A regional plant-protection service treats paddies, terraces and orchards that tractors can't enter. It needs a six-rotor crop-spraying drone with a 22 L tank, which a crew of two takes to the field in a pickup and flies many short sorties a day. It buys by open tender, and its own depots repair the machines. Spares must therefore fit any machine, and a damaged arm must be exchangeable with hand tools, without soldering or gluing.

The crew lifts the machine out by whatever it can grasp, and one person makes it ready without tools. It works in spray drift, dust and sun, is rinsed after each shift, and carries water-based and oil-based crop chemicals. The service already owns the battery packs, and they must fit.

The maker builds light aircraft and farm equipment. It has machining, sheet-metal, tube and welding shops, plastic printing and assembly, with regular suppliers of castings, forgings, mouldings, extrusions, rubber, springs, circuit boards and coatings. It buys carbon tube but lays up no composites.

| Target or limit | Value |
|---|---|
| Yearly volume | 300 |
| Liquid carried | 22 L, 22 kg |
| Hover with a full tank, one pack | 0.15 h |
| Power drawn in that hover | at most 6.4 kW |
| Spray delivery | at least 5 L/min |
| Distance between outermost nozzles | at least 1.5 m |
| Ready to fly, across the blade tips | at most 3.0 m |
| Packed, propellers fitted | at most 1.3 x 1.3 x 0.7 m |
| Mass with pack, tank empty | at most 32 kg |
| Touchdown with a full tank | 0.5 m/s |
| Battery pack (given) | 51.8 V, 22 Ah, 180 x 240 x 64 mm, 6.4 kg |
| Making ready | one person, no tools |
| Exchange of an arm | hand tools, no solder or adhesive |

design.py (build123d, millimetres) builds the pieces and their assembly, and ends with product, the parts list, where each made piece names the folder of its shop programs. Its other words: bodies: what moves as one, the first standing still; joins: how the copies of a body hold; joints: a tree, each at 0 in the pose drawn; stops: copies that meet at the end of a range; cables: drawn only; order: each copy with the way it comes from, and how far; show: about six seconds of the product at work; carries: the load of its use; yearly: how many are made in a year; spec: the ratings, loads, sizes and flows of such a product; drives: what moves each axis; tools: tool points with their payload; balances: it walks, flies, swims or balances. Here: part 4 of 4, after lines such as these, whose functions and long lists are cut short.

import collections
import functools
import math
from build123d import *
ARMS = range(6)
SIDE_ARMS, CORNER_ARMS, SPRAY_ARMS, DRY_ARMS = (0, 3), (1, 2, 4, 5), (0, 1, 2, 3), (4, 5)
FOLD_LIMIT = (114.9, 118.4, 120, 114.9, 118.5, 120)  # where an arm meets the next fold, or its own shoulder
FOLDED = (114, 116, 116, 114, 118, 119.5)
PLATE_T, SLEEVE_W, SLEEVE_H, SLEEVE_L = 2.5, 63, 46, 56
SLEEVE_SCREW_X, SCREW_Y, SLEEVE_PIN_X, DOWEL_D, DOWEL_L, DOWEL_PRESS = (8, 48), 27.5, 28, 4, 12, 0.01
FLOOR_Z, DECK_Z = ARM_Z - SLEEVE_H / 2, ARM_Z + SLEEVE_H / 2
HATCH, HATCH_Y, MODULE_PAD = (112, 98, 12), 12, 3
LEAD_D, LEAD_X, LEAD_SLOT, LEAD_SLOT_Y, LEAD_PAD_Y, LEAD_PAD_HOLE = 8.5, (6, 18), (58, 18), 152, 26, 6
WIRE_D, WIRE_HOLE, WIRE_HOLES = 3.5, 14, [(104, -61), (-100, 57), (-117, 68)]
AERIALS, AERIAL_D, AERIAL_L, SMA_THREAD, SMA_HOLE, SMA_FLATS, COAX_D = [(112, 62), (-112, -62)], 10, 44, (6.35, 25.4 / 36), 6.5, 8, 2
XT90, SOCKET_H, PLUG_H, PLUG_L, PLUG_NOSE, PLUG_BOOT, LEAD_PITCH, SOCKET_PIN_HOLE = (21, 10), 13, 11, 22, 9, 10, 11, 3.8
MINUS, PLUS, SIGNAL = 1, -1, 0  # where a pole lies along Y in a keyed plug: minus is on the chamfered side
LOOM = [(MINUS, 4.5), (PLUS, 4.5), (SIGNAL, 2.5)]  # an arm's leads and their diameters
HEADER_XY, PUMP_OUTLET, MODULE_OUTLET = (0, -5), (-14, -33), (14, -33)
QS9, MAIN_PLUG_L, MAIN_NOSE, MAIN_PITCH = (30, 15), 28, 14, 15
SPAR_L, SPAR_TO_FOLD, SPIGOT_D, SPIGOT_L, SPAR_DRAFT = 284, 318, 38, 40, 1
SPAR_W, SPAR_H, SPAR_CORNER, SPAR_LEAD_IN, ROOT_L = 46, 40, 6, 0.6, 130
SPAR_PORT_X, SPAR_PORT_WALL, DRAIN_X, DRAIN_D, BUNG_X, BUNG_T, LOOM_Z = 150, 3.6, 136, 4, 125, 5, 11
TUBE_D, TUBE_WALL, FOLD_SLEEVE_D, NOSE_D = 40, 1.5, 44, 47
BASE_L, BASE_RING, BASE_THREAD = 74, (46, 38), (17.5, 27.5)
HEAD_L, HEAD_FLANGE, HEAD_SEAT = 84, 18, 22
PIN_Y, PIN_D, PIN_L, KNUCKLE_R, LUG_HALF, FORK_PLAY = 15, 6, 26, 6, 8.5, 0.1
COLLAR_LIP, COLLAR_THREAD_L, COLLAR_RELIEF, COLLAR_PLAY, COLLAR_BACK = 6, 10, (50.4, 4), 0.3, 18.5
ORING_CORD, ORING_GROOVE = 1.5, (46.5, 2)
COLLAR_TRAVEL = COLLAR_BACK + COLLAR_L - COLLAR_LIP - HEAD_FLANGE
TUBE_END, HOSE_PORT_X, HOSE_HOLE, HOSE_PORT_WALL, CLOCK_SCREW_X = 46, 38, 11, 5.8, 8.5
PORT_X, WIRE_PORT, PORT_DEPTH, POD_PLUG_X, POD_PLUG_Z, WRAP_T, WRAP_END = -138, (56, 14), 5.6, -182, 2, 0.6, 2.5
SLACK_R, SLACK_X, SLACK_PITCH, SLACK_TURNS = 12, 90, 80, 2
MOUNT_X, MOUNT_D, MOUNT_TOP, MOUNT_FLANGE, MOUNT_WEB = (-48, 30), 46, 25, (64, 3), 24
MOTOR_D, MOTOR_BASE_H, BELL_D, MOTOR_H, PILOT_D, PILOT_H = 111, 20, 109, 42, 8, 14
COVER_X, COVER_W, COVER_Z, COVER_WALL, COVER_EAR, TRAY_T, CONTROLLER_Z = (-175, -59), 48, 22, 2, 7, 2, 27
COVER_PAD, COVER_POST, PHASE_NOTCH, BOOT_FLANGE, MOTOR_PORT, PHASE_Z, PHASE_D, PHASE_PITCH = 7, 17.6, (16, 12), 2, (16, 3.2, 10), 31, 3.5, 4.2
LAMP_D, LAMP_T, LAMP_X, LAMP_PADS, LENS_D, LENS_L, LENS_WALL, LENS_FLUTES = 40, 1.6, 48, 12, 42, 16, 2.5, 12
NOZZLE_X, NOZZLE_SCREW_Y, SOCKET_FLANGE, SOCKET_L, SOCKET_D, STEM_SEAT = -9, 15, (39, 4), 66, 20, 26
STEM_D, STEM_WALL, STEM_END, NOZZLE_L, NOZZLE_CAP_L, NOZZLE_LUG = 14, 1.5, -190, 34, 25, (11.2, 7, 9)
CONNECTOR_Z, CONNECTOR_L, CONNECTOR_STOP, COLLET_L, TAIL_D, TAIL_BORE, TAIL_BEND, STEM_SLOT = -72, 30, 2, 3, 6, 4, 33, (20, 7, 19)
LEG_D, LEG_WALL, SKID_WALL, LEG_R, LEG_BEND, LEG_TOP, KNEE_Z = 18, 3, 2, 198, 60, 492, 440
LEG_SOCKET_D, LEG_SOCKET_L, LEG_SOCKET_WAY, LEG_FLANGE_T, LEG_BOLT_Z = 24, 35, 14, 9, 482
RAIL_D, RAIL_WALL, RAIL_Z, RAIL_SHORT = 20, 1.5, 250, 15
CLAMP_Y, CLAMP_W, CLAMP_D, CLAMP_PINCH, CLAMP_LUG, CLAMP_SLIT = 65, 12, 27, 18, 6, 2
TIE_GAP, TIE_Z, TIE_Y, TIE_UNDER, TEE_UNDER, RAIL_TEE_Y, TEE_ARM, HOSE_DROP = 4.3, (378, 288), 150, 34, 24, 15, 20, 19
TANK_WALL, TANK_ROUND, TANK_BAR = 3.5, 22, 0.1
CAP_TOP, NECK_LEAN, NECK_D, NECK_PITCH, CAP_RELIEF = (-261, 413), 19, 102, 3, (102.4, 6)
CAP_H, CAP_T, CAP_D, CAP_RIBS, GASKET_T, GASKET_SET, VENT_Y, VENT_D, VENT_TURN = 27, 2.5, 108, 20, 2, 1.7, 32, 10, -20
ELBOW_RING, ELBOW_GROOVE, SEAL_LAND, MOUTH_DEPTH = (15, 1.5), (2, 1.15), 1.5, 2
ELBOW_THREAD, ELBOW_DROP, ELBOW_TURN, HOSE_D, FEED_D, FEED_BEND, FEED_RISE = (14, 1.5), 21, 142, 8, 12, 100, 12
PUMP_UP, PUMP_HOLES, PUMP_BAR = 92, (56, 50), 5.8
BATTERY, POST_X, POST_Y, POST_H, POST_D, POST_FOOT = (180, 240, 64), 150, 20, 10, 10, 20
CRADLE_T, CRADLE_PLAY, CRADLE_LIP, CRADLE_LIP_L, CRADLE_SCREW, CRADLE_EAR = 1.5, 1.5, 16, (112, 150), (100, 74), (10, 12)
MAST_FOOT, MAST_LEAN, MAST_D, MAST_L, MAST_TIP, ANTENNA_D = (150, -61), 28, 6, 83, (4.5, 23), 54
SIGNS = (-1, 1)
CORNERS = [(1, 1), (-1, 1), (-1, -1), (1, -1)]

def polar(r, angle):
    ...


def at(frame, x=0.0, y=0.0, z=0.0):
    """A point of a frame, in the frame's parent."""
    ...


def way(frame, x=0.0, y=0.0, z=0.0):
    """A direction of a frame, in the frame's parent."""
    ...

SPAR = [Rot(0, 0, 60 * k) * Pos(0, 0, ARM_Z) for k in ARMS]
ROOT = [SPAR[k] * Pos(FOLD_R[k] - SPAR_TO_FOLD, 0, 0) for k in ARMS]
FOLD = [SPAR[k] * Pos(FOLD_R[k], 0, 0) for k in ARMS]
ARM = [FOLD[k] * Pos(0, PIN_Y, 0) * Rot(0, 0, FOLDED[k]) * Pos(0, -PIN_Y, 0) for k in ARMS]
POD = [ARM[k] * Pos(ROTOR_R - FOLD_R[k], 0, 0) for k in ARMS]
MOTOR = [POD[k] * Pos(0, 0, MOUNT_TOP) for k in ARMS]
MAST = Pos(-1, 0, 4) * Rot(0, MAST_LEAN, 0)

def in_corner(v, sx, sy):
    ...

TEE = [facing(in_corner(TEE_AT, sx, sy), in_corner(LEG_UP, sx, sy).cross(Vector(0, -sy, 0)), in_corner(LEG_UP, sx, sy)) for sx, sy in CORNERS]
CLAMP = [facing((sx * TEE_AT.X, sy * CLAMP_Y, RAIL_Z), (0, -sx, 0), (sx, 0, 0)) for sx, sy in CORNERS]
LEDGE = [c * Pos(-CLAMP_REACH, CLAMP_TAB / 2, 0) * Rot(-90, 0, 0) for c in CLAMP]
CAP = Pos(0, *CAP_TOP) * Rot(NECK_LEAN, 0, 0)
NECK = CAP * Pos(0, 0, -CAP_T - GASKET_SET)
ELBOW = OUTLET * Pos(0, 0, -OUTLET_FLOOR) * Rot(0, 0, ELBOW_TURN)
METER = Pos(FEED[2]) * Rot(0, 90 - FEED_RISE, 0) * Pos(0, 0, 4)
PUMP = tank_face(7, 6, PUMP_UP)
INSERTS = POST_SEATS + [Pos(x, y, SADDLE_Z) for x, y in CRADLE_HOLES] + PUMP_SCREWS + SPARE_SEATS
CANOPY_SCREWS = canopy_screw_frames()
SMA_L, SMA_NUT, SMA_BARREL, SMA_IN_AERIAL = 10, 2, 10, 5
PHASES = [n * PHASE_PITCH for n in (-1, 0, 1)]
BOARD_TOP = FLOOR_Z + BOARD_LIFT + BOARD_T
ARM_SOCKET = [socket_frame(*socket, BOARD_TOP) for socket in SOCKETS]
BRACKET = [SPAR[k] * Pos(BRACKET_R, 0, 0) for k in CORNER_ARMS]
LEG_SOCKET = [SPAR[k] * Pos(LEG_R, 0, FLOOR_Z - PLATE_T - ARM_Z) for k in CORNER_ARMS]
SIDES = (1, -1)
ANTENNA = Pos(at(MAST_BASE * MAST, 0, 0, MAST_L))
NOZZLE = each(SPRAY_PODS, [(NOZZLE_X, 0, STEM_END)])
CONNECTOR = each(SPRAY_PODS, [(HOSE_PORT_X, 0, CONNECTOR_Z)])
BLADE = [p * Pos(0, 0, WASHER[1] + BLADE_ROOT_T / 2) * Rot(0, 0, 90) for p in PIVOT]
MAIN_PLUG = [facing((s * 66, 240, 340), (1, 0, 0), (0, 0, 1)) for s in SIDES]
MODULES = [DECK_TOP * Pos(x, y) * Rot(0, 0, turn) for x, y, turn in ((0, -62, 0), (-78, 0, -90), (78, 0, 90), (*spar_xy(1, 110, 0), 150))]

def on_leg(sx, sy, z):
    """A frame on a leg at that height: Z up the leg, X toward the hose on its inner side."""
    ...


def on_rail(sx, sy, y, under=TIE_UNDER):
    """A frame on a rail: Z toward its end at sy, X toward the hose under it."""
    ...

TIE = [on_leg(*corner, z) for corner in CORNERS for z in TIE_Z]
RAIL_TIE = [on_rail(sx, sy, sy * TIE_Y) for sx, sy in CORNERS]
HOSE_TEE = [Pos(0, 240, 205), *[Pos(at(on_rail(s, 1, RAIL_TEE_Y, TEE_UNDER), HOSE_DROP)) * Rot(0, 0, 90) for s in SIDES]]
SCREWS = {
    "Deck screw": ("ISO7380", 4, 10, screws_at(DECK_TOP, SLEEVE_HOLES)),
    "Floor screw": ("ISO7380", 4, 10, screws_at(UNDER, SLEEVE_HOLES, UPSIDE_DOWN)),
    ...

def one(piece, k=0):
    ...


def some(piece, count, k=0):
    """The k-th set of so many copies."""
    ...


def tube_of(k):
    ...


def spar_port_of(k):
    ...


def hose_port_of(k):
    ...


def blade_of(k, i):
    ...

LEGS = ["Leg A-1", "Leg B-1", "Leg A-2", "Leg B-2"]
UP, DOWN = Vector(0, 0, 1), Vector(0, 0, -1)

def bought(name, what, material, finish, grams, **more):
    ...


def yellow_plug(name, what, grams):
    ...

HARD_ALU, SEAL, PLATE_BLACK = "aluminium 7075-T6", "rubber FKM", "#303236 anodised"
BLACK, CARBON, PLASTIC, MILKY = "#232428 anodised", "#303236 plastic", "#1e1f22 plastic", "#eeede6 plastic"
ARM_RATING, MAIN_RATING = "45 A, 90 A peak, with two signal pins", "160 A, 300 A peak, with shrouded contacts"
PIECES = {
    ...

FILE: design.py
    **yellow_plug("Pod socket", f"XT90(2+2) cable socket {ARM_RATING}", 8), **yellow_plug("Pod plug", f"XT90(2+2) plug {ARM_RATING}", 8),
    **yellow_plug("Battery socket", f"QS9 anti-spark socket {MAIN_RATING}", 22), **yellow_plug("Main plug", f"QS9 plug {MAIN_RATING}", 20),
    **bought("Flight controller", "flight controller with gyroscopes, accelerometers and barometer, 5 V 5 W", "aluminium", BLACK, 90),
    **bought("Power module", "power module 60 V to 5 V 3 A", "aluminium", BLACK, 40), **bought("Bus hub", "CAN bus hub 5 V", "aluminium", BLACK, 40),
    **bought("Radio", "radio link 2.4 GHz with fan and two aerial sockets, 5 V 4 W", "aluminium", BLACK, 70), **bought("Antenna", "GNSS antenna with compass, 5 V", "ABS", "white plastic", 45),
    **bought("Canopy washer", "rubber washer 3 x 6.5 x 1", "rubber EPDM", "black rubber", 0.03), **bought("Cable tie", "cable tie 3.6 x 150", "PA6", PLASTIC, 0.5),
    **bought("Rail tie", "cable tie 3.6 x 150", "PA6", PLASTIC, 0.5), **bought("Fold pin", f"heavy-duty coiled spring pin ISO 8748 {PIN_D} x {PIN_L}", "stainless steel 420", "stainless steel", 4.4, flexible=True),
    "Sleeve dowel": {"bought": f"ISO2338 {DOWEL_D}x{DOWEL_L}", "finish": "stainless steel"},
    "Elbow O-ring": {"bought": f"ORING {ELBOW_RING[0]}x{ELBOW_RING[1]}", "material": SEAL}, "Collar O-ring": {"bought": f"ORING {FOLD_SLEEVE_D}x{ORING_CORD}"}, "Leg nut": {"bought": "ISO10511 M4", "finish": "stainless steel"},
    **{name: {"bought": f"{standard} {'M' * (standard != 'TAPPING')}{d}x{length}", "finish": "stainless steel"} for name, (standard, d, length, _) in SCREWS.items()},
}

BODIES = {"frame": []}
JOINS = [[one("Arm socket", k), "Power board-1", "solder"] for k in ARMS] + [[one("Arm plug", k), one("Arm socket", k), "press"] for k in ARMS]
JOINTS, STOPS = [], []
OPEN = {f"fold {k + 1}": -FOLDED[k] for k in ARMS}
for k in ARMS:
    n = k + 1
    BODIES[f"arm {n}"] = [tube_of(k), *[one(p, k) for p in ("Fold head", "Motor mount", "Motor base", "Motor stator", "Motor winding", "Controller tray", "Tray grommet", "Controller cover",
                                                           "Speed controller", "Pod socket", "Pod plug", "Plug wrap", "Cover gasket", "Phase boot", "Controller strap", "Clocking screw", "Lamp holder", "Holder screw", "Lamp board", "Lamp lens")],
                          *some("Stop screw", 2, k), *some("Motor bearing", 2, k), *some("Pinch screw", 3, k), *some("Motor screw", 4, k), *some("Clinch nut", 2, k), *some("Cover screw", 2, k), *some("Strap screw", 2, k)]
    BODIES[f"collar {n}"] = [one("Lock collar", k), one("Collar O-ring", k)]
    BODIES[f"rotor {n}"] = [*[one(p, k) for p in ("Motor shaft", "Motor bell", "Motor magnets", "Propeller hub", "Hub cap")],
                            *some("Hub screw", 4, k), *some("Pivot screw", 2, k), *some("Blade bush", 2, k), *some("Blade washer", 4, k), *some("Blade spring", 2, k)]
    JOINS += [[one("Spar", k), one("Root sleeve", k), "glue"], [one("Spar", k), one("Fold base", k), "glue"], [one("Fold pin", k), one("Fold base", k), "press"],
              [tube_of(k), one("Fold head", k), "glue"], [one("Motor mount", k), tube_of(k), "clamp"], [one("Speed controller", k), one("Controller cover", k), "glue"],
              [one("Tray grommet", k), one("Controller tray", k), "press"], [one("Lamp board", k), one("Lamp holder", k), "glue"], [one("Lamp lens", k), one("Lamp holder", k), "glue"],
              [one("Pod plug", k), one("Pod socket", k), "press"], [one("Plug wrap", k), one("Pod plug", k), "linked"],
              *[[dowel, one("Root sleeve", k), "press"] for dowel in some("Sleeve dowel", 4, k)],
              *[[nut, one("Controller tray", k), "press"] for nut in some("Clinch nut", 2, k)],
              [one("Cover gasket", k), one("Controller tray", k), "glue"], [one("Phase boot", k), one("Motor base", k), "press"],
              [one("Root collar", k), one("Spar", k), "press"], [one("Spar bung", k), one("Spar", k), "glue"], [spar_port_of(k), one("Spar", k), "press"], [hose_port_of(k), one("Lamp holder", k), "press"]]
    BODIES[f"arm {n}"].append(hose_port_of(k))
    JOINTS += [
        # The arms overlap in a ring: each is swung partly out before its neighbour goes all the way. Folded, the pin's friction holds an arm; open, its collar.
        {"name": f"fold {n}", "type": "hinge", "on": "frame", "moves": f"arm {n}", "at": at(FOLD[k], 0, PIN_Y), "axis": UP, "range": [-FOLDED[k], FOLD_LIMIT[k] - FOLDED[k]],
         "after": {f"fold {(k - 2) % 6 + 1}": -10, f"fold {(k - 1) % 6 + 1}": -40}, "holds_by": [one("Fold pin", k), one("Fold head", k)]},
        {"name": f"lock {n}", "type": "turn-slide", "on": f"arm {n}", "moves": f"collar {n}", "at": at(ARM[k], COLLAR_BACK), "axis": way(ARM[k], 1), "range": [-COLLAR_TRAVEL, 0],
         "after": OPEN, "holds_by": [one("Collar O-ring", k), one("Fold head", k)]},
        {"name": f"rotor {n}", "type": "hinge", "on": f"arm {n}", "moves": f"rotor {n}", "at": at(MOTOR[k]), "axis": UP, "after": OPEN}]
    own, next_base = [one("Fold head", k), one("Fold base", k)], one("Fold base", n % 6)
    folded = {0: [one("Controller strap", k), next_base], 1: [tube_of(k), one("Fold head", n % 6)], 3: [one("Controller strap", k), next_base], 4: [tube_of(k), next_base]}.get(k, own)
    STOPS += [{"joint": f"fold {n}", "at": -FOLDED[k], "between": own},
              {"joint": f"fold {n}", "at": FOLD_LIMIT[k] - FOLDED[k], "between": folded}]
    for i, s in enumerate(SIDES):
        name = f"blade {n}{'ab'[i]}"
        BODIES[name] = [blade_of(k, i)]
        JOINTS.append({"name": name, "type": "hinge", "on": f"rotor {n}", "moves": name, "at": at(BLADE[2 * k + i]), "axis": UP * -s, "range": [0, 180],
                       "after": OPEN, "holds_by": [one("Blade washer", 4 * k + 2 * i), blade_of(k, i)]})
    if k in SPRAY_ARMS:
        BODIES[f"arm {n}"] += [*[one(p, k) for p in ("Nozzle socket", "Nozzle stem", "Nozzle body", "Nozzle cap", "Stem screw", "Nozzle hose", "Hose ferrule", "Hose connector", "Connector collet", "Tail collet")], *some("Nozzle screw", 2, k)]
        JOINS += [[one("Nozzle stem", k), one("Nozzle socket", k), "glue"], [one("Nozzle body", k), one("Nozzle stem", k), "clamp"],
                  [one("Nozzle hose", k), one("Hose connector", k), "press"], [one("Nozzle hose", k), one("Nozzle body", k), "press"], [one("Hose ferrule", k), one("Nozzle hose", k), "crimp"]]

BODIES["cap"] = ["Filler cap-1", "Cap gasket-1", "Vent-1"]
JOINTS.append({"name": "filler", "type": "screw", "on": "frame", "moves": "cap", "at": at(CAP), "axis": way(CAP, 0, 0, 1), "pitch": NECK_PITCH, "range": [0, 2880], "comes_out": True})
for i, k in enumerate(CORNER_ARMS):
    side = 0 if CORNERS[i][0] > 0 else 1
    JOINS += [[one("Spar", k), one("Leg bracket", i), "glue"], [one("Skid joiner", i), LEGS[i], "glue"], [one("Skid joiner", i), one("Skid", side), "glue"],
              [one("Foot", i), one("Skid", side), "press"], [one("Tee cap", i), one("Rail", side), "clamp"],
              [one("Leg socket", i), LEGS[i], "clamp"], [one("Clamp cap", i), one("Rail", side), "clamp"],
              *[[tie, LEGS[i], "tie"] for tie in some("Cable tie", 2, i)], [one("Rail tie", i), one("Rail", side), "tie"]]
MOULDED_IN = some("Tank insert", len(INSERTS)) + some("Ledge sleeve", len(LEDGE))
JOINS += [["Tank-1", sleeve, "overmould"] for sleeve in some("Ledge sleeve", len(LEDGE))]  # the inserts are moulded in too, and shut in by their waists
WIRE_GROMMETS = some("Wire grommet", len(WIRE_HOLES))
JOINS += [[copy, "Lower plate-1", "press"] for copy in ("Lead grommet-1", *WIRE_GROMMETS)] + [[copy, "Lower plate-1", "glue"] for copy in ("Canopy gasket-1", "Breather-1")]
JOINS += [[one(p), "Upper plate-1", "glue"] for p in ("Flight controller", "Power module", "Bus hub", "Radio")]  # on adhesive foam pads
JOINS += [[one("Main plug", i), one("Battery socket", i), "press"] for i in (0, 1)]
JOINS += [["Mast-1", "Mast foot-1", "glue"], ["Antenna-1", "Mast-1", "glue"], ["Vent-1", "Filler cap-1", "press"],
          ["Feed tube-1", "Elbow-1", "press"], ["Feed tube-1", "Flow meter-1", "press"], ["Battery pad-1", "Battery tray-1", "glue"], ["Hatch trim-1", "Upper plate-1", "press"],
          ["Filler neck-1", "Tank-1", "weld"], ["Sump-1", "Tank-1", "weld"], ["Cap gasket-1", "Filler cap-1", "press"], ["Outlet gasket-1", "Outlet cap-1", "press"]]


# ---- Order of assembly

def put(names, direction=None, travel=0, **more):
    step = {"put": [names] if isinstance(names, str) else list(names), **more}
    return step if direction is None else {**step, "from": direction, "travel": travel}


def drive_in(name, count=None, k=0):
    """Screws that go in side by side, along their own axis."""
    _, _, length, places = SCREWS[name]
    count = count or len(places)
    return put(some(name, count, k), way(places[count * k], 0, 0, 1), length + 2)


def group(name, *steps):
    return {"group": name, "steps": list(steps)}


def spar_steps(k):
    out, dowels = way(SPAR[k], 1), some("Sleeve dowel", 4, k)
    bracket = [put(one("Leg bracket", CORNER_ARMS.index(k)), -out, 135)] if k in CORNER_ARMS else []
    return [group(f"sleeve {k + 1}", put(one("Root sleeve", k)), put(dowels[:2], UP, DOWEL_L), put(dowels[2:], DOWN, DOWEL_L)),
            group(f"spar {k + 1}", put(one("Spar", k)), put(one("Spar bung", k), -out, ROOT_L + 5), *bracket, put(one("Root collar", k), -out, ROOT_L),
                  put(f"@sleeve {k + 1}", -out, SLEEVE_L + 5), *[drive_in("Sleeve screw", 1, 2 * k + i) for i in (0, 1)],
                  put(one("Fold base", k), out, SPIGOT_L + 5), drive_in("Base screw", 2, k)),
            put(f"@spar {k + 1}", UP, 60)]


def arm_steps(k):
    n, out = k + 1, way(ARM[k], 1)
    motor = [*[one(f"Motor {p}", k) for p in ("base", "stator", "winding", "shaft", "bell", "magnets")], *some("Motor bearing", 2, k)]
    nozzle = [put(one("Nozzle socket", k), DOWN, 10), drive_in("Nozzle screw", 2, k), put(one("Nozzle stem", k), DOWN, STEM_SEAT + 4),
              put(one("Nozzle hose", k), in_place="threaded"), put(one("Hose ferrule", k), DOWN, 16), put([one("Nozzle body", k), one("Nozzle cap", k)], DOWN, 16), drive_in("Stem screw", 1, k),
              put([one(p, k) for p in ("Hose connector", "Connector collet", "Tail collet")], UP, CONNECTOR_L / 2 + COLLET_L + 2)] if k in SPRAY_ARMS else []
    # The loom is drawn through the tube and up through the port, plugged to the controller and wrapped; the plugs go back into the tube as motor and controller are lowered together.
    # The loom's other plug is threaded through the fold and the spar, leads trailing, before the halves of the fold are pinned.
    return [group(f"power unit {n}", put(one("Controller cover", k)), put(one("Speed controller", k), DOWN, 30), put(one("Phase boot", k), out, 6), put(motor, out, 6)),
            group(f"pod plugs {n}", put(one("Pod socket", k)), put(one("Pod plug", k), out, PLUG_NOSE + 2), put(one("Plug wrap", k), in_place="wound")),
            group(f"tray {n}", put(one("Controller tray", k)), put(some("Clinch nut", 2, k), DOWN, 5), put(one("Cover gasket", k), UP, 5)),
            group(f"collar {n}", put(one("Lock collar", k)), put(one("Collar O-ring", k), out, 8)),
            group(f"arm {n}", put(one("Fold head", k)), put(f"@collar {n}", out, HEAD_L), put(tube_of(k), out, HEAD_L - HEAD_SEAT + 5), drive_in("Stop screw", 2, k),
                  put(one("Motor mount", k), out, TUBE_END - MOUNT_X[0] + 5), drive_in("Clocking screw", 1, k), drive_in("Pinch screw", 3, k),
                  put(f"@tray {n}", path=[-out * 45, UP * 10]), put(one("Tray grommet", k), UP, PORT_DEPTH + 3), put(f"@pod plugs {n}", path=[out * (PORT_X - POD_PLUG_X), UP * 45]),
                  put(f"@power unit {n}", UP, 50), drive_in("Motor screw", 4, k), drive_in("Cover screw", 2, k), put(one("Controller strap", k), DOWN, 45), drive_in("Strap screw", 2, k),
                  put(one("Lamp holder", k), out, 20), drive_in("Holder screw", 1, k), put(one("Lamp board", k), out, 8), put(one("Lamp lens", k), out, 8), put(hose_port_of(k), DOWN, 9), *nozzle),
            put(f"@arm {n}", path=[out * 14, UP * 320]), put(one("Fold pin", k), UP, 40), put(one("Arm plug", k), UP, 40), put(spar_port_of(k), DOWN, 7)]


def gear_steps(side):
    corners = [i for i, (sx, _) in enumerate(CORNERS) if sx == SIDES[side]]
    ends = {i: Vector(0, CORNERS[i][1], 0) for i in corners}
    close = lambda i: [put(one("Tee cap", i), way(TEE[i], 0, 0, 1), 20), drive_in("Tee screw", 4, i)]
    shell = lambda i: put(one("Tee shell", i), way(TEE[i], 0, 0, -1), 20)
    clamp = lambda i: [put(one("Tank clamp", i), way(CLAMP[i], -1), 15), put(one("Clamp cap", i), way(CLAMP[i], 1), 15), drive_in("Clamp screw", 2, i)]
    first, second = corners
    return [group(f"rail {side + 1}", put(one("Rail", side)), *[step for i in corners for step in clamp(i)]),
            group(f"gear {side + 1}", put(one("Skid", side)), *[put(copy, ends[i], 30) for i in corners for copy in (one("Skid joiner", i), one("Foot", i), LEGS[i])],
                  shell(first), put(f"@rail {side + 1}", way(TEE[first], 0, 0, 1), 30), *close(first), shell(second), *close(second)),
            put(f"@gear {side + 1}", path=[DOWN * 2, Vector(SIDES[side] * 120, 0, 0)])]


def propeller_steps(k):
    washers = some("Blade washer", 4, k)
    return [put(one("Propeller hub", k), UP, PILOT_H + 2), drive_in("Hub screw", 4, k), put(some("Blade bush", 2, k), UP, 15), put(washers[::2], UP, 15),
            put(blade_of(k, 1 - k % 2), UP, 40), put(blade_of(k, k % 2), UP, 40), put(washers[1::2], UP, 5), put(some("Blade spring", 2, k), UP, 5),
            put(one("Hub cap", k), UP, 5), drive_in("Pivot screw", 2, k)]


ORDER = [
    put("Lower plate-1"), put(some("Spacer", 4), UP, 5), drive_in("Spacer screw"), put(some("Canopy clip", 4), UP, 5), drive_in("Clip screw"),
    put(["Canopy gasket-1", "Breather-1"], UP, 5), put(some("Aerial socket", 2), UP, SMA_L + 2), put(some("Aerial nut", 2), DOWN, SMA_L),
    group("board", put("Power board-1"), put(some("Arm socket", 6), UP, 5)), put("@board", UP, 10), drive_in("Board screw"),
    *[step for k in ARMS for step in spar_steps(k)], drive_in("Floor screw"), put("Upper plate-1", UP, 10), drive_in("Deck screw"), put("Hatch trim-1", UP, 5),
    put("Lead grommet-1", DOWN, 6), put("Lead saddle-1", UP, 20), drive_in("Saddle screw"), put("Lead bar-1", path=[Vector(0, 5, 0), UP * 20]), drive_in("Bar screw"),
    put(["Flight controller-1", "Power module-1", "Bus hub-1", "Radio-1"], UP, 10),
    put(some("Leg socket", 4), DOWN, 10), drive_in("Socket screw"), *[drive_in("Bracket screw", 2, i) for i in range(2 * len(BRACKET))],
    group("outlet", put("Outlet cap-1"), put("Strainer-1", UP, 22), put("Outlet gasket-1", UP, 40)),
    group("elbow", put(["Elbow-1", "Elbow collet-1"]), put("Elbow O-ring-1", UP, 10)),
    group("undercarriage", put(["Tank-1", *MOULDED_IN]), put("Filler neck-1", way(NECK, 0, 0, 1), 10), put("Sump-1", DOWN, 10),
          put("@outlet", DOWN, 40), put("@elbow", DOWN, 8), put("Feed tube-1", way(ELBOW, 1), 22), put("Flow meter-1", way(ELBOW * METER, 0, 0, 1), 14),
          put("Pump-1", way(PUMP, 0, 0, 1), 10), drive_in("Pump screw"), put("Battery tray-1", UP, 20), put(some("Tray washer", 4), UP, 5), drive_in("Tray screw"), put("Battery pad-1", UP, 20),
          *gear_steps(0), *gear_steps(1), put(some("Ledge washer", 4), UP, 10), drive_in("Tank screw")),
    put("@undercarriage", DOWN, LEG_SOCKET_L),
    # The legs are pinched once they stand on their shoulders, and the tank's clamps are tightened last.
    *[step for i in range(4) for step in (drive_in("Jaw screw", 1, i), drive_in("Leg bolt", 1, i), put(one("Leg nut", i), way(LEG_SOCKET[i], -1), 12))],
    *[put([one("Hose tee", i), *some("Tee collet", 3, i)], direction, 30) for i, direction in enumerate((Vector(0, 1, 0), DOWN, DOWN))],
    put(some("Cable tie", len(TIE)) + some("Rail tie", len(RAIL_TIE)), in_place="tied"),
    put("Mast foot-1", UP, 10), drive_in("Mast screw"), put("Mast-1", way(MAST, 0, 0, 1), 25), put("Antenna-1", way(MAST, 0, 0, 1), 20),
    *[step for k in ARMS for step in arm_steps(k)], *[step for k in ARMS for step in propeller_steps(k)],
    put(WIRE_GROMMETS, DOWN, 6), put(some("Aerial", 2), DOWN, SMA_IN_AERIAL + 2),
    # Canopy, cap and battery go on last, and come off with everything else in place.
    put("Canopy-1", UP, 110), *[step for i, f in enumerate(CANOPY_SCREWS) for step in (put(one("Canopy washer", i), way(f, 0, 0, 1), 5), drive_in("Canopy screw", 1, i))],
    group("cap", put("Filler cap-1"), put("Vent-1", way(CAP, 0, 0, 1), 10), put("Cap gasket-1", way(CAP, 0, 0, -1), CAP_H)), put("@cap", way(CAP, 0, 0, 1), CAP_H),
    *[put(one("Strap post", i), path=[UP * 30, Vector(s * 200, 0, 0)]) for i, s in enumerate(SIGNS)], put("Battery-1", path=[UP * CRADLE_LIP, Vector(320, 0, 0)]),
    put("Battery strap-1", path=[UP * 2, Vector(0, 140, 0)]), *[put(one("Post screw", i), path=[UP * 22, Vector(s * 200, 0, 0)]) for i, s in enumerate(SIGNS)],
    put(some("Battery socket", 2), Vector(0, 1, 0), 30), put(some("Main plug", 2), UP, MAIN_NOSE + 2),
]


# ---- Cables and hoses

def via(body, frame, *stations):
    """Points and headings, given in a frame."""
    return [[body, at(frame, *point), way(frame, *heading)] for point, heading in stations]


def cable(d, finish, *runs):
    return {"d": d, "finish": finish, "through": [station for run in runs for station in run]}


WORLD, X, Y, Z = Pos(), (1, 0, 0), (0, 1, 0), (0, 0, 1)
BACK, AHEAD, SINK = (-1, 0, 0), (0, -1, 0), (0, 0, -1)
RED, DARK, HOSE = "#c8281e rubber", "black rubber", "clear"


def through_fold(k, y, z):
    """Out along spar k and round the fold's pin, then in two loose turns down the tube, which take in and give the 50 mm that folding needs.
    The loom slides freely in a braided sleeve, which isn't drawn"""
    first, climb = math.degrees(math.atan2(z, y)), SLACK_PITCH / (2 * math.pi)
    turns = [((SLACK_X + SLACK_PITCH * a / 360, *polar(SLACK_R, first + a)), (climb, *polar(SLACK_R, first + a + 90))) for a in range(0, 360 * SLACK_TURNS + 1, 90)]
    return via("frame", FOLD[k], ((-BASE_L, y, z), X), ((-2, y, z), X)) + via(f"arm {k + 1}", ARM[k], ((2, y, z), X), ((35, y, z), X), *turns)

def arm_cables(k):
    """The loom from the board to the pod's socket, the controller's own leads to its plug, the lamp's lead and the three phases."""
    arm, leads = f"arm {k + 1}", []
    for (pole, d), (y, z) in zip(LOOM, ((-2, 8), (1, -7), (4, 2))):
        side, finish = pole * LEAD_PITCH / 2, RED if pole == PLUS else DARK
        high, end = POD_PLUG_Z + side, PLUG_L + WRAP_END
        leads.append(cable(d, finish, via("frame", ARM_SOCKET[k], ((SOCKET_H + PLUG_H / 2, side, PLUG_BOOT), Z)), via("frame", ROOT[k], *[((x, -side, LOOM_Z), X) for x in (35, SPAR_PORT_X + 30)]),
                           through_fold(k, y, z), via(arm, POD[k], *[((POD_PLUG_X - x, 0, high), X) for x in (end, PLUG_L)])))
        start, r = POD_PLUG_X + end, COVER_Z - high
        leads.append(cable(d, finish, via(arm, POD[k], ((POD_PLUG_X + PLUG_L, 0, high), X), ((start, 0, high), X), ((start + r, 0, COVER_Z), Z), ((start + r, 0, CONTROLLER_Z), Z))))
    lamp = PORT_X + 14
    leads.append(cable(2.5, DARK, via(arm, POD[k], ((lamp, 0, CONTROLLER_Z), SINK), ((lamp, 0, 20), SINK), ((lamp + 8, 0, LAMP_PADS), X), ((LAMP_X, 0, LAMP_PADS), X))))
    leads += [cable(PHASE_D, DARK, via(arm, POD[k], ((-79, y, PHASE_Z), X), ((-44, y, PHASE_Z), X))) for y in PHASES]
    return leads


def spray_hose(k):
    """In one length from a rail's tee, up a leg, into spar k from below, outside the bay, and out along the arm to the stop of its connector.
    The side arms are fed by the front legs."""
    sx, sy = 1 if k < 2 else -1, -1 if k in SIDE_ARMS else 1
    arm, port, r, low = f"arm {k + 1}", HOSE_PORT_X, 3 * HOSE_D, 1 - SPAR_H / 2
    corner = lambda *stations: [["frame", in_corner(Vector(point), sx, sy), in_corner(Vector(heading), sx, sy).normalized()] for point, heading in stations]
    tee = at(HOSE_TEE[1 + SIDES.index(sx)])
    rail = via("frame", Pos(tee), *[((0, sy * along, 0), (0, sy, 0)) for along in (10, TEE_ARM + 4)])
    rail += [station for along, off in ((CLAMP_Y, HOSE_DROP), (TIE_Y, RAIL_D / 2 + TIE_GAP)) for station in via("frame", on_rail(sx, sy, sy * along), ((off, 0, 0), Z))]
    ties = [station for z in TIE_Z[::-1] for station in via("frame", on_leg(sx, sy, z), ((LEG_D / 2 + TIE_GAP, 0, 0), Z))]
    rise = corner(((108, 199, 415), (0.1, 0.1, 1))) if sy > 0 else corner(((96, 172, 416), (-0.2, -0.7, 0.9)), ((140, 100, 456), (0.7, -1, 0.1)), ((194, 24, 460), (0.6, -0.9, 0.3)))
    spar = via("frame", ROOT[k], ((SPAR_PORT_X, 0, low - 8), Z), ((SPAR_PORT_X, 0, low), Z), ((SPAR_PORT_X + r, 0, low + r), X))
    return cable(HOSE_D, HOSE, rail, corner(((194, 205, 236), (-0.1, 1, 0)), ((182, 244, 252), (-0.4, 0.5, 0.8))), ties, rise, spar, through_fold(k, -8.5, -2),
                 via(arm, POD[k], ((POD_PLUG_X - PLUG_L, -11, -6), X), ((PORT_X, -11, -6), X), ((port - 100, 0, -6), X), ((port - r, 0, low + r), X), ((port, 0, low), SINK),
                     ((port, 0, CONNECTOR_Z + CONNECTOR_STOP / 2), SINK)))


def side_hose(side):
    """From the tee behind the pump to the tee under a rail."""
    s = SIDES[side]
    return cable(HOSE_D, HOSE, via("frame", HOSE_TEE[0], ((12 * s, 0, 0), (s, 0, 0)), ((30 * s, 0, 0), (s, 0, 0))),
                 via("frame", WORLD, ((140 * s, 200, 192), (s, -0.9, -0.15)), ((192 * s, 70, 178), AHEAD)), via("frame", HOSE_TEE[1 + side], ((0, 0, -TEE_ARM - 6), Z), ((0, 0, -12), Z)))


def battery_leads(side):
    """From the pack to its socket; from the plug up through the floor and its clamp, over the deck and down to the board."""
    s, plug, leads, r = SIDES[side], MAIN_PLUG[side], [], 26
    for finish, pole, x in ((RED, PLUS, LEAD_X[0]), (DARK, MINUS, LEAD_X[1])):
        low, high = (at(plug, along, pole * MAIN_PITCH / 2, 0) for along in (0, 2 * MAIN_PLUG_L))
        over, near, top = 392 - pole * MAIN_PITCH / 2, low.X - 2 * r * s, DECK_Z + 11
        leads.append(cable(LEAD_D, finish, via("frame", WORLD, ((near, BATTERY[1] / 2, over), Y), ((near, 205, over), Y), ((near, low.Y, 357), SINK), ((near, low.Y, low.Z - 3), SINK),
                                               ((near + r * s, low.Y, low.Z - 3 - r), (s, 0, 0)), ((low.X, low.Y, low.Z - 3), Z), (low, Z))))
        leads.append(cable(LEAD_D, finish, via("frame", WORLD, (high, Z), ((x * s, LEAD_SLOT_Y, FLOOR_Z - 6), Z), ((x * s, LEAD_SLOT_Y, top - r), Z), ((x * s, LEAD_SLOT_Y - r, top), AHEAD),
                                               ((x * s, LEAD_PAD_Y + r, top), AHEAD), ((x * s, LEAD_PAD_Y, top - r), SINK), ((x * s, LEAD_PAD_Y, BOARD_TOP), SINK))))
    return leads


def through_floor(n):
    """Up through a wire grommet, to the height of the deck."""
    return via("frame", Pos(*WIRE_HOLES[n]), ((0, 0, FLOOR_Z - 8), Z), ((0, 0, DECK_Z - 4), Z))


def into_aerial(n):
    """Down to the socket of an aerial."""
    return via("frame", Pos(*AERIALS[n]), ((0, 0, DECK_Z - 10), SINK), ((0, 0, FLOOR_Z), SINK))


def into_module(n, x):
    """The last run to a socket of a module."""
    width, high = ((48, 18), (34, 12), (36, 12), (50, 16))[n]
    return via("frame", MODULES[n], *[((x, width / 2 + out, MODULE_PAD + high / 2), AHEAD) for out in (4, -2)])


def out_of_module(n, x):
    return [[body, point, -heading] for body, point, heading in into_module(n, x)[::-1]]


CABLES = [
    *[lead for k in ARMS for lead in arm_cables(k)], *[spray_hose(k) for k in SPRAY_ARMS],
    side_hose(0), side_hose(1), *battery_leads(0), *battery_leads(1),
    # flow meter to pump, pump to tee
    cable(HOSE_D, HOSE, via("frame", ELBOW * METER, ((0, 0, 56), Z), ((0, 0, 70), Z)), via("frame", WORLD, ((-112, 135, 105), (0.1, 0.7, 0.8))), via("frame", PUMP, ((-50, -10, 24), X), ((-32, -10, 24), X))),
    cable(HOSE_D, HOSE, via("frame", PUMP, ((32, -10, 24), X), ((46, -10, 24), X)), via("frame", WORLD, ((80, 200, 148), Y), ((38, 240, 146), BACK)), via("frame", HOSE_TEE[0], ((0, 0, -26), Z), ((0, 0, -12), Z))),
    # pump to the board, flow meter to the flight controller
    cable(WIRE_D, DARK, via("frame", PUMP, ((-21, 20, 44), BACK)), via("frame", WORLD, ((-120, 208, 200), (-0.5, 0.1, 1)), ((-146, 208, 272), Z), ((-138, 170, 362), (0.2, -0.7, 0.8)), ((-116, 92, 430), (0.2, -0.7, 0.7))),
          through_floor(1), via("frame", WORLD, ((-88, 50, 558), (1, -0.5, 0)), ((-34, 8, 551), (0.6, -1, 0)), ((*PUMP_OUTLET, 532), SINK), ((*PUMP_OUTLET, BOARD_TOP), SINK))),
    cable(3, DARK, via("frame", ELBOW * METER, ((-20, 0, 32), BACK)), via("frame", WORLD, ((-95, 130, 115), (-0.3, 0.7, 0.7)), ((-124, 206, 198), (-0.5, 0.3, 1)), ((-150, 205, 272), Z), ((-142, 168, 362), (0.2, -0.7, 0.8)), ((-126, 96, 430), (0.2, -0.7, 0.7))),
          through_floor(2), via("frame", WORLD, ((-105, 66, 551), (1, -0.2, 0)), ((-46, 36, 557), (0.7, -1, 0))), into_module(0, -12)),
    # antenna to bus hub
    cable(3, DARK, via("frame", ANTENNA, ((0, -ANTENNA_D / 2, 9), AHEAD), ((0, -38, -2), SINK)), via("frame", WORLD, ((186, -98, 505), SINK), ((145, -80, 466), (-1, 0.4, 0))),
          through_floor(0), via("frame", WORLD, ((93, -54, 552), (-1, 0.6, 0)), ((46, -22, 555), Y)), into_module(2, -12)),
    # board to flight controller and power module; power module, hub and radio to flight controller
    cable(3, DARK, via("frame", WORLD, ((*HEADER_XY, BOARD_TOP), Z), ((*HEADER_XY, 544), Z)), into_module(0, 0)),
    cable(3, RED, via("frame", WORLD, ((*MODULE_OUTLET, BOARD_TOP), Z), ((*MODULE_OUTLET, 532), Z), ((-8, -4, 550), (-1, 0.6, 0.3))), into_module(1, -12)),
    cable(2.5, DARK, out_of_module(1, 0), into_module(0, -24)), cable(2.5, DARK, out_of_module(2, 0), into_module(0, 24)), cable(2.5, DARK, out_of_module(3, 0), into_module(0, 12)),
    # radio to its two aerials
    cable(COAX_D, DARK, out_of_module(3, -12), via("frame", WORLD, ((62, 48, 557), X), ((98, 56, 553), (1, 0.4, -0.3))), into_aerial(0)),
    cable(COAX_D, DARK, out_of_module(3, 12), via("frame", WORLD, ((26, 55, 565), (-0.2, -1, 0.3)), ((-30, -12, 569), (-1, -0.6, 0)), ((-95, -50, 556), (-1, -0.7, -0.4))), into_aerial(1)),
]

SPREAD = {f"blade {k + 1}{c}": 90 for k in ARMS for c in "ab"}
LOCKED = {f"lock {k + 1}.{move}": value for k in ARMS for move, value in (("slide", -COLLAR_TRAVEL), ("turn", -1440))}

product = {
    "name": "TSFRC six-rotor crop sprayer",
    "yearly": 300,
    "pieces": PIECES,
    "bodies": BODIES,
    "joins": JOINS,
    "joints": JOINTS,
    "stops": STOPS,
    # The pump's motor is inside its bought unit, and has no joint.
    "drives": [{"joint": f"rotor {k + 1}", "by": [one("Motor stator", k), one("Motor magnets", k)], "rated": 4, "peak": 8, "speed": 23400, "brake": False} for k in ARMS],
    "tools": [{"on": "Tank-1", "at": [0, 0, RAIL_Z], "payload_kg": 22}],
    "balances": True,  # it flies: 82 N a rotor at 2,480 rpm with a full tank, 187 N at the peak of 8 N m
    # 51.8 V rail: 14S pack, 550 A at 25C, through its own slow 400 A fuse, two QS9 plugs (320 A together, 600 A peak) and 4 x 16 mm2 leads to the power board.
    #   It draws 123 A in hover, which one plug alone bears. The controllers are set to 42 A for good and 80 A for 10 s: 255 A and 484 A in all. Only a short opens the fuse.
    #   Each motor: its speed controller, by three soldered and potted phase leads. Each controller: a taped XT90(2+2) in the tube, 2 x 5 mm2 and a throttle pair, an XT90(2+2) on the board.
    #   Every keyed plug has minus, the black lead, on its chamfered side.
    #   Pump (3 A) and power module (0.4 A): XT30 outlets of the board, behind ceramic fuses that break 10 kA at 250 V DC.
    # 12 V rail: from each speed controller, 60 mA through the tube to a socket on the back of its lamp board.
    # 5 V rail: power module, 3 A, to flight controller, bus hub, radio, antenna with compass, and flow meter.
    # Signals: flight controller to the board by one lead with a sealed plug; from there to each arm's socket and the pump. The flow meter plugs into the flight controller.
    # The radio reaches two aerials under the floor by coaxial leads; they stand on opposite sides, so that the tank never hides both.
    # There are no brakes, encoders or stop button: the drives stop on disarming or loss of signal, and pulling the two plugs cuts everything.
    "cables": CABLES,
    "order": ORDER,
    "show": [{"move": OPEN, "seconds": 1.8}, {"move": LOCKED, "seconds": 0.8}, {"move": SPREAD, "seconds": 0.8}, {"light": True, "seconds": 0.3},
             {"move": {f"rotor {k + 1}": 1800 * (-1) ** k for k in ARMS}, "seconds": 3, "steady": True}],
    "carries": [{"on": ["Tank-1"], "newtons": 300}],  # 22 kg of liquid, with the battery, the tank and the pump
    "spec": {"grams": 26000,
             "volts": 51.8, "watts": 6400, "run_hours": 0.15,
             # The tank breathes through its cap and the pump draws from it, so it bears only the head of its load, 0.3 m at up to 3 g.
             "loads": [{"in": "Tank-1", "bar": TANK_BAR}, {"in": "Filler cap-1", "bar": TANK_BAR},
                       {"on": "Motor bell-1", "newtons": 100, "way": DOWN, "at": at(MOTOR[0], 30, 0, MOTOR_H)}],  # a lean on a folded arm
             "flows": [{"of": "water", "bar": TANK_BAR, "in": at(NECK, 0, 0, -10), "out": at(ELBOW * METER, 0, 0, 60), "bore": 6},
                       {"of": "water", "bar": PUMP_BAR, "in": at(CONNECTOR[0], 0, 0, CONNECTOR_STOP), "out": at(NOZZLE[0], 0, 0, 2 - NOZZLE_L), "bore": 2}]},
}
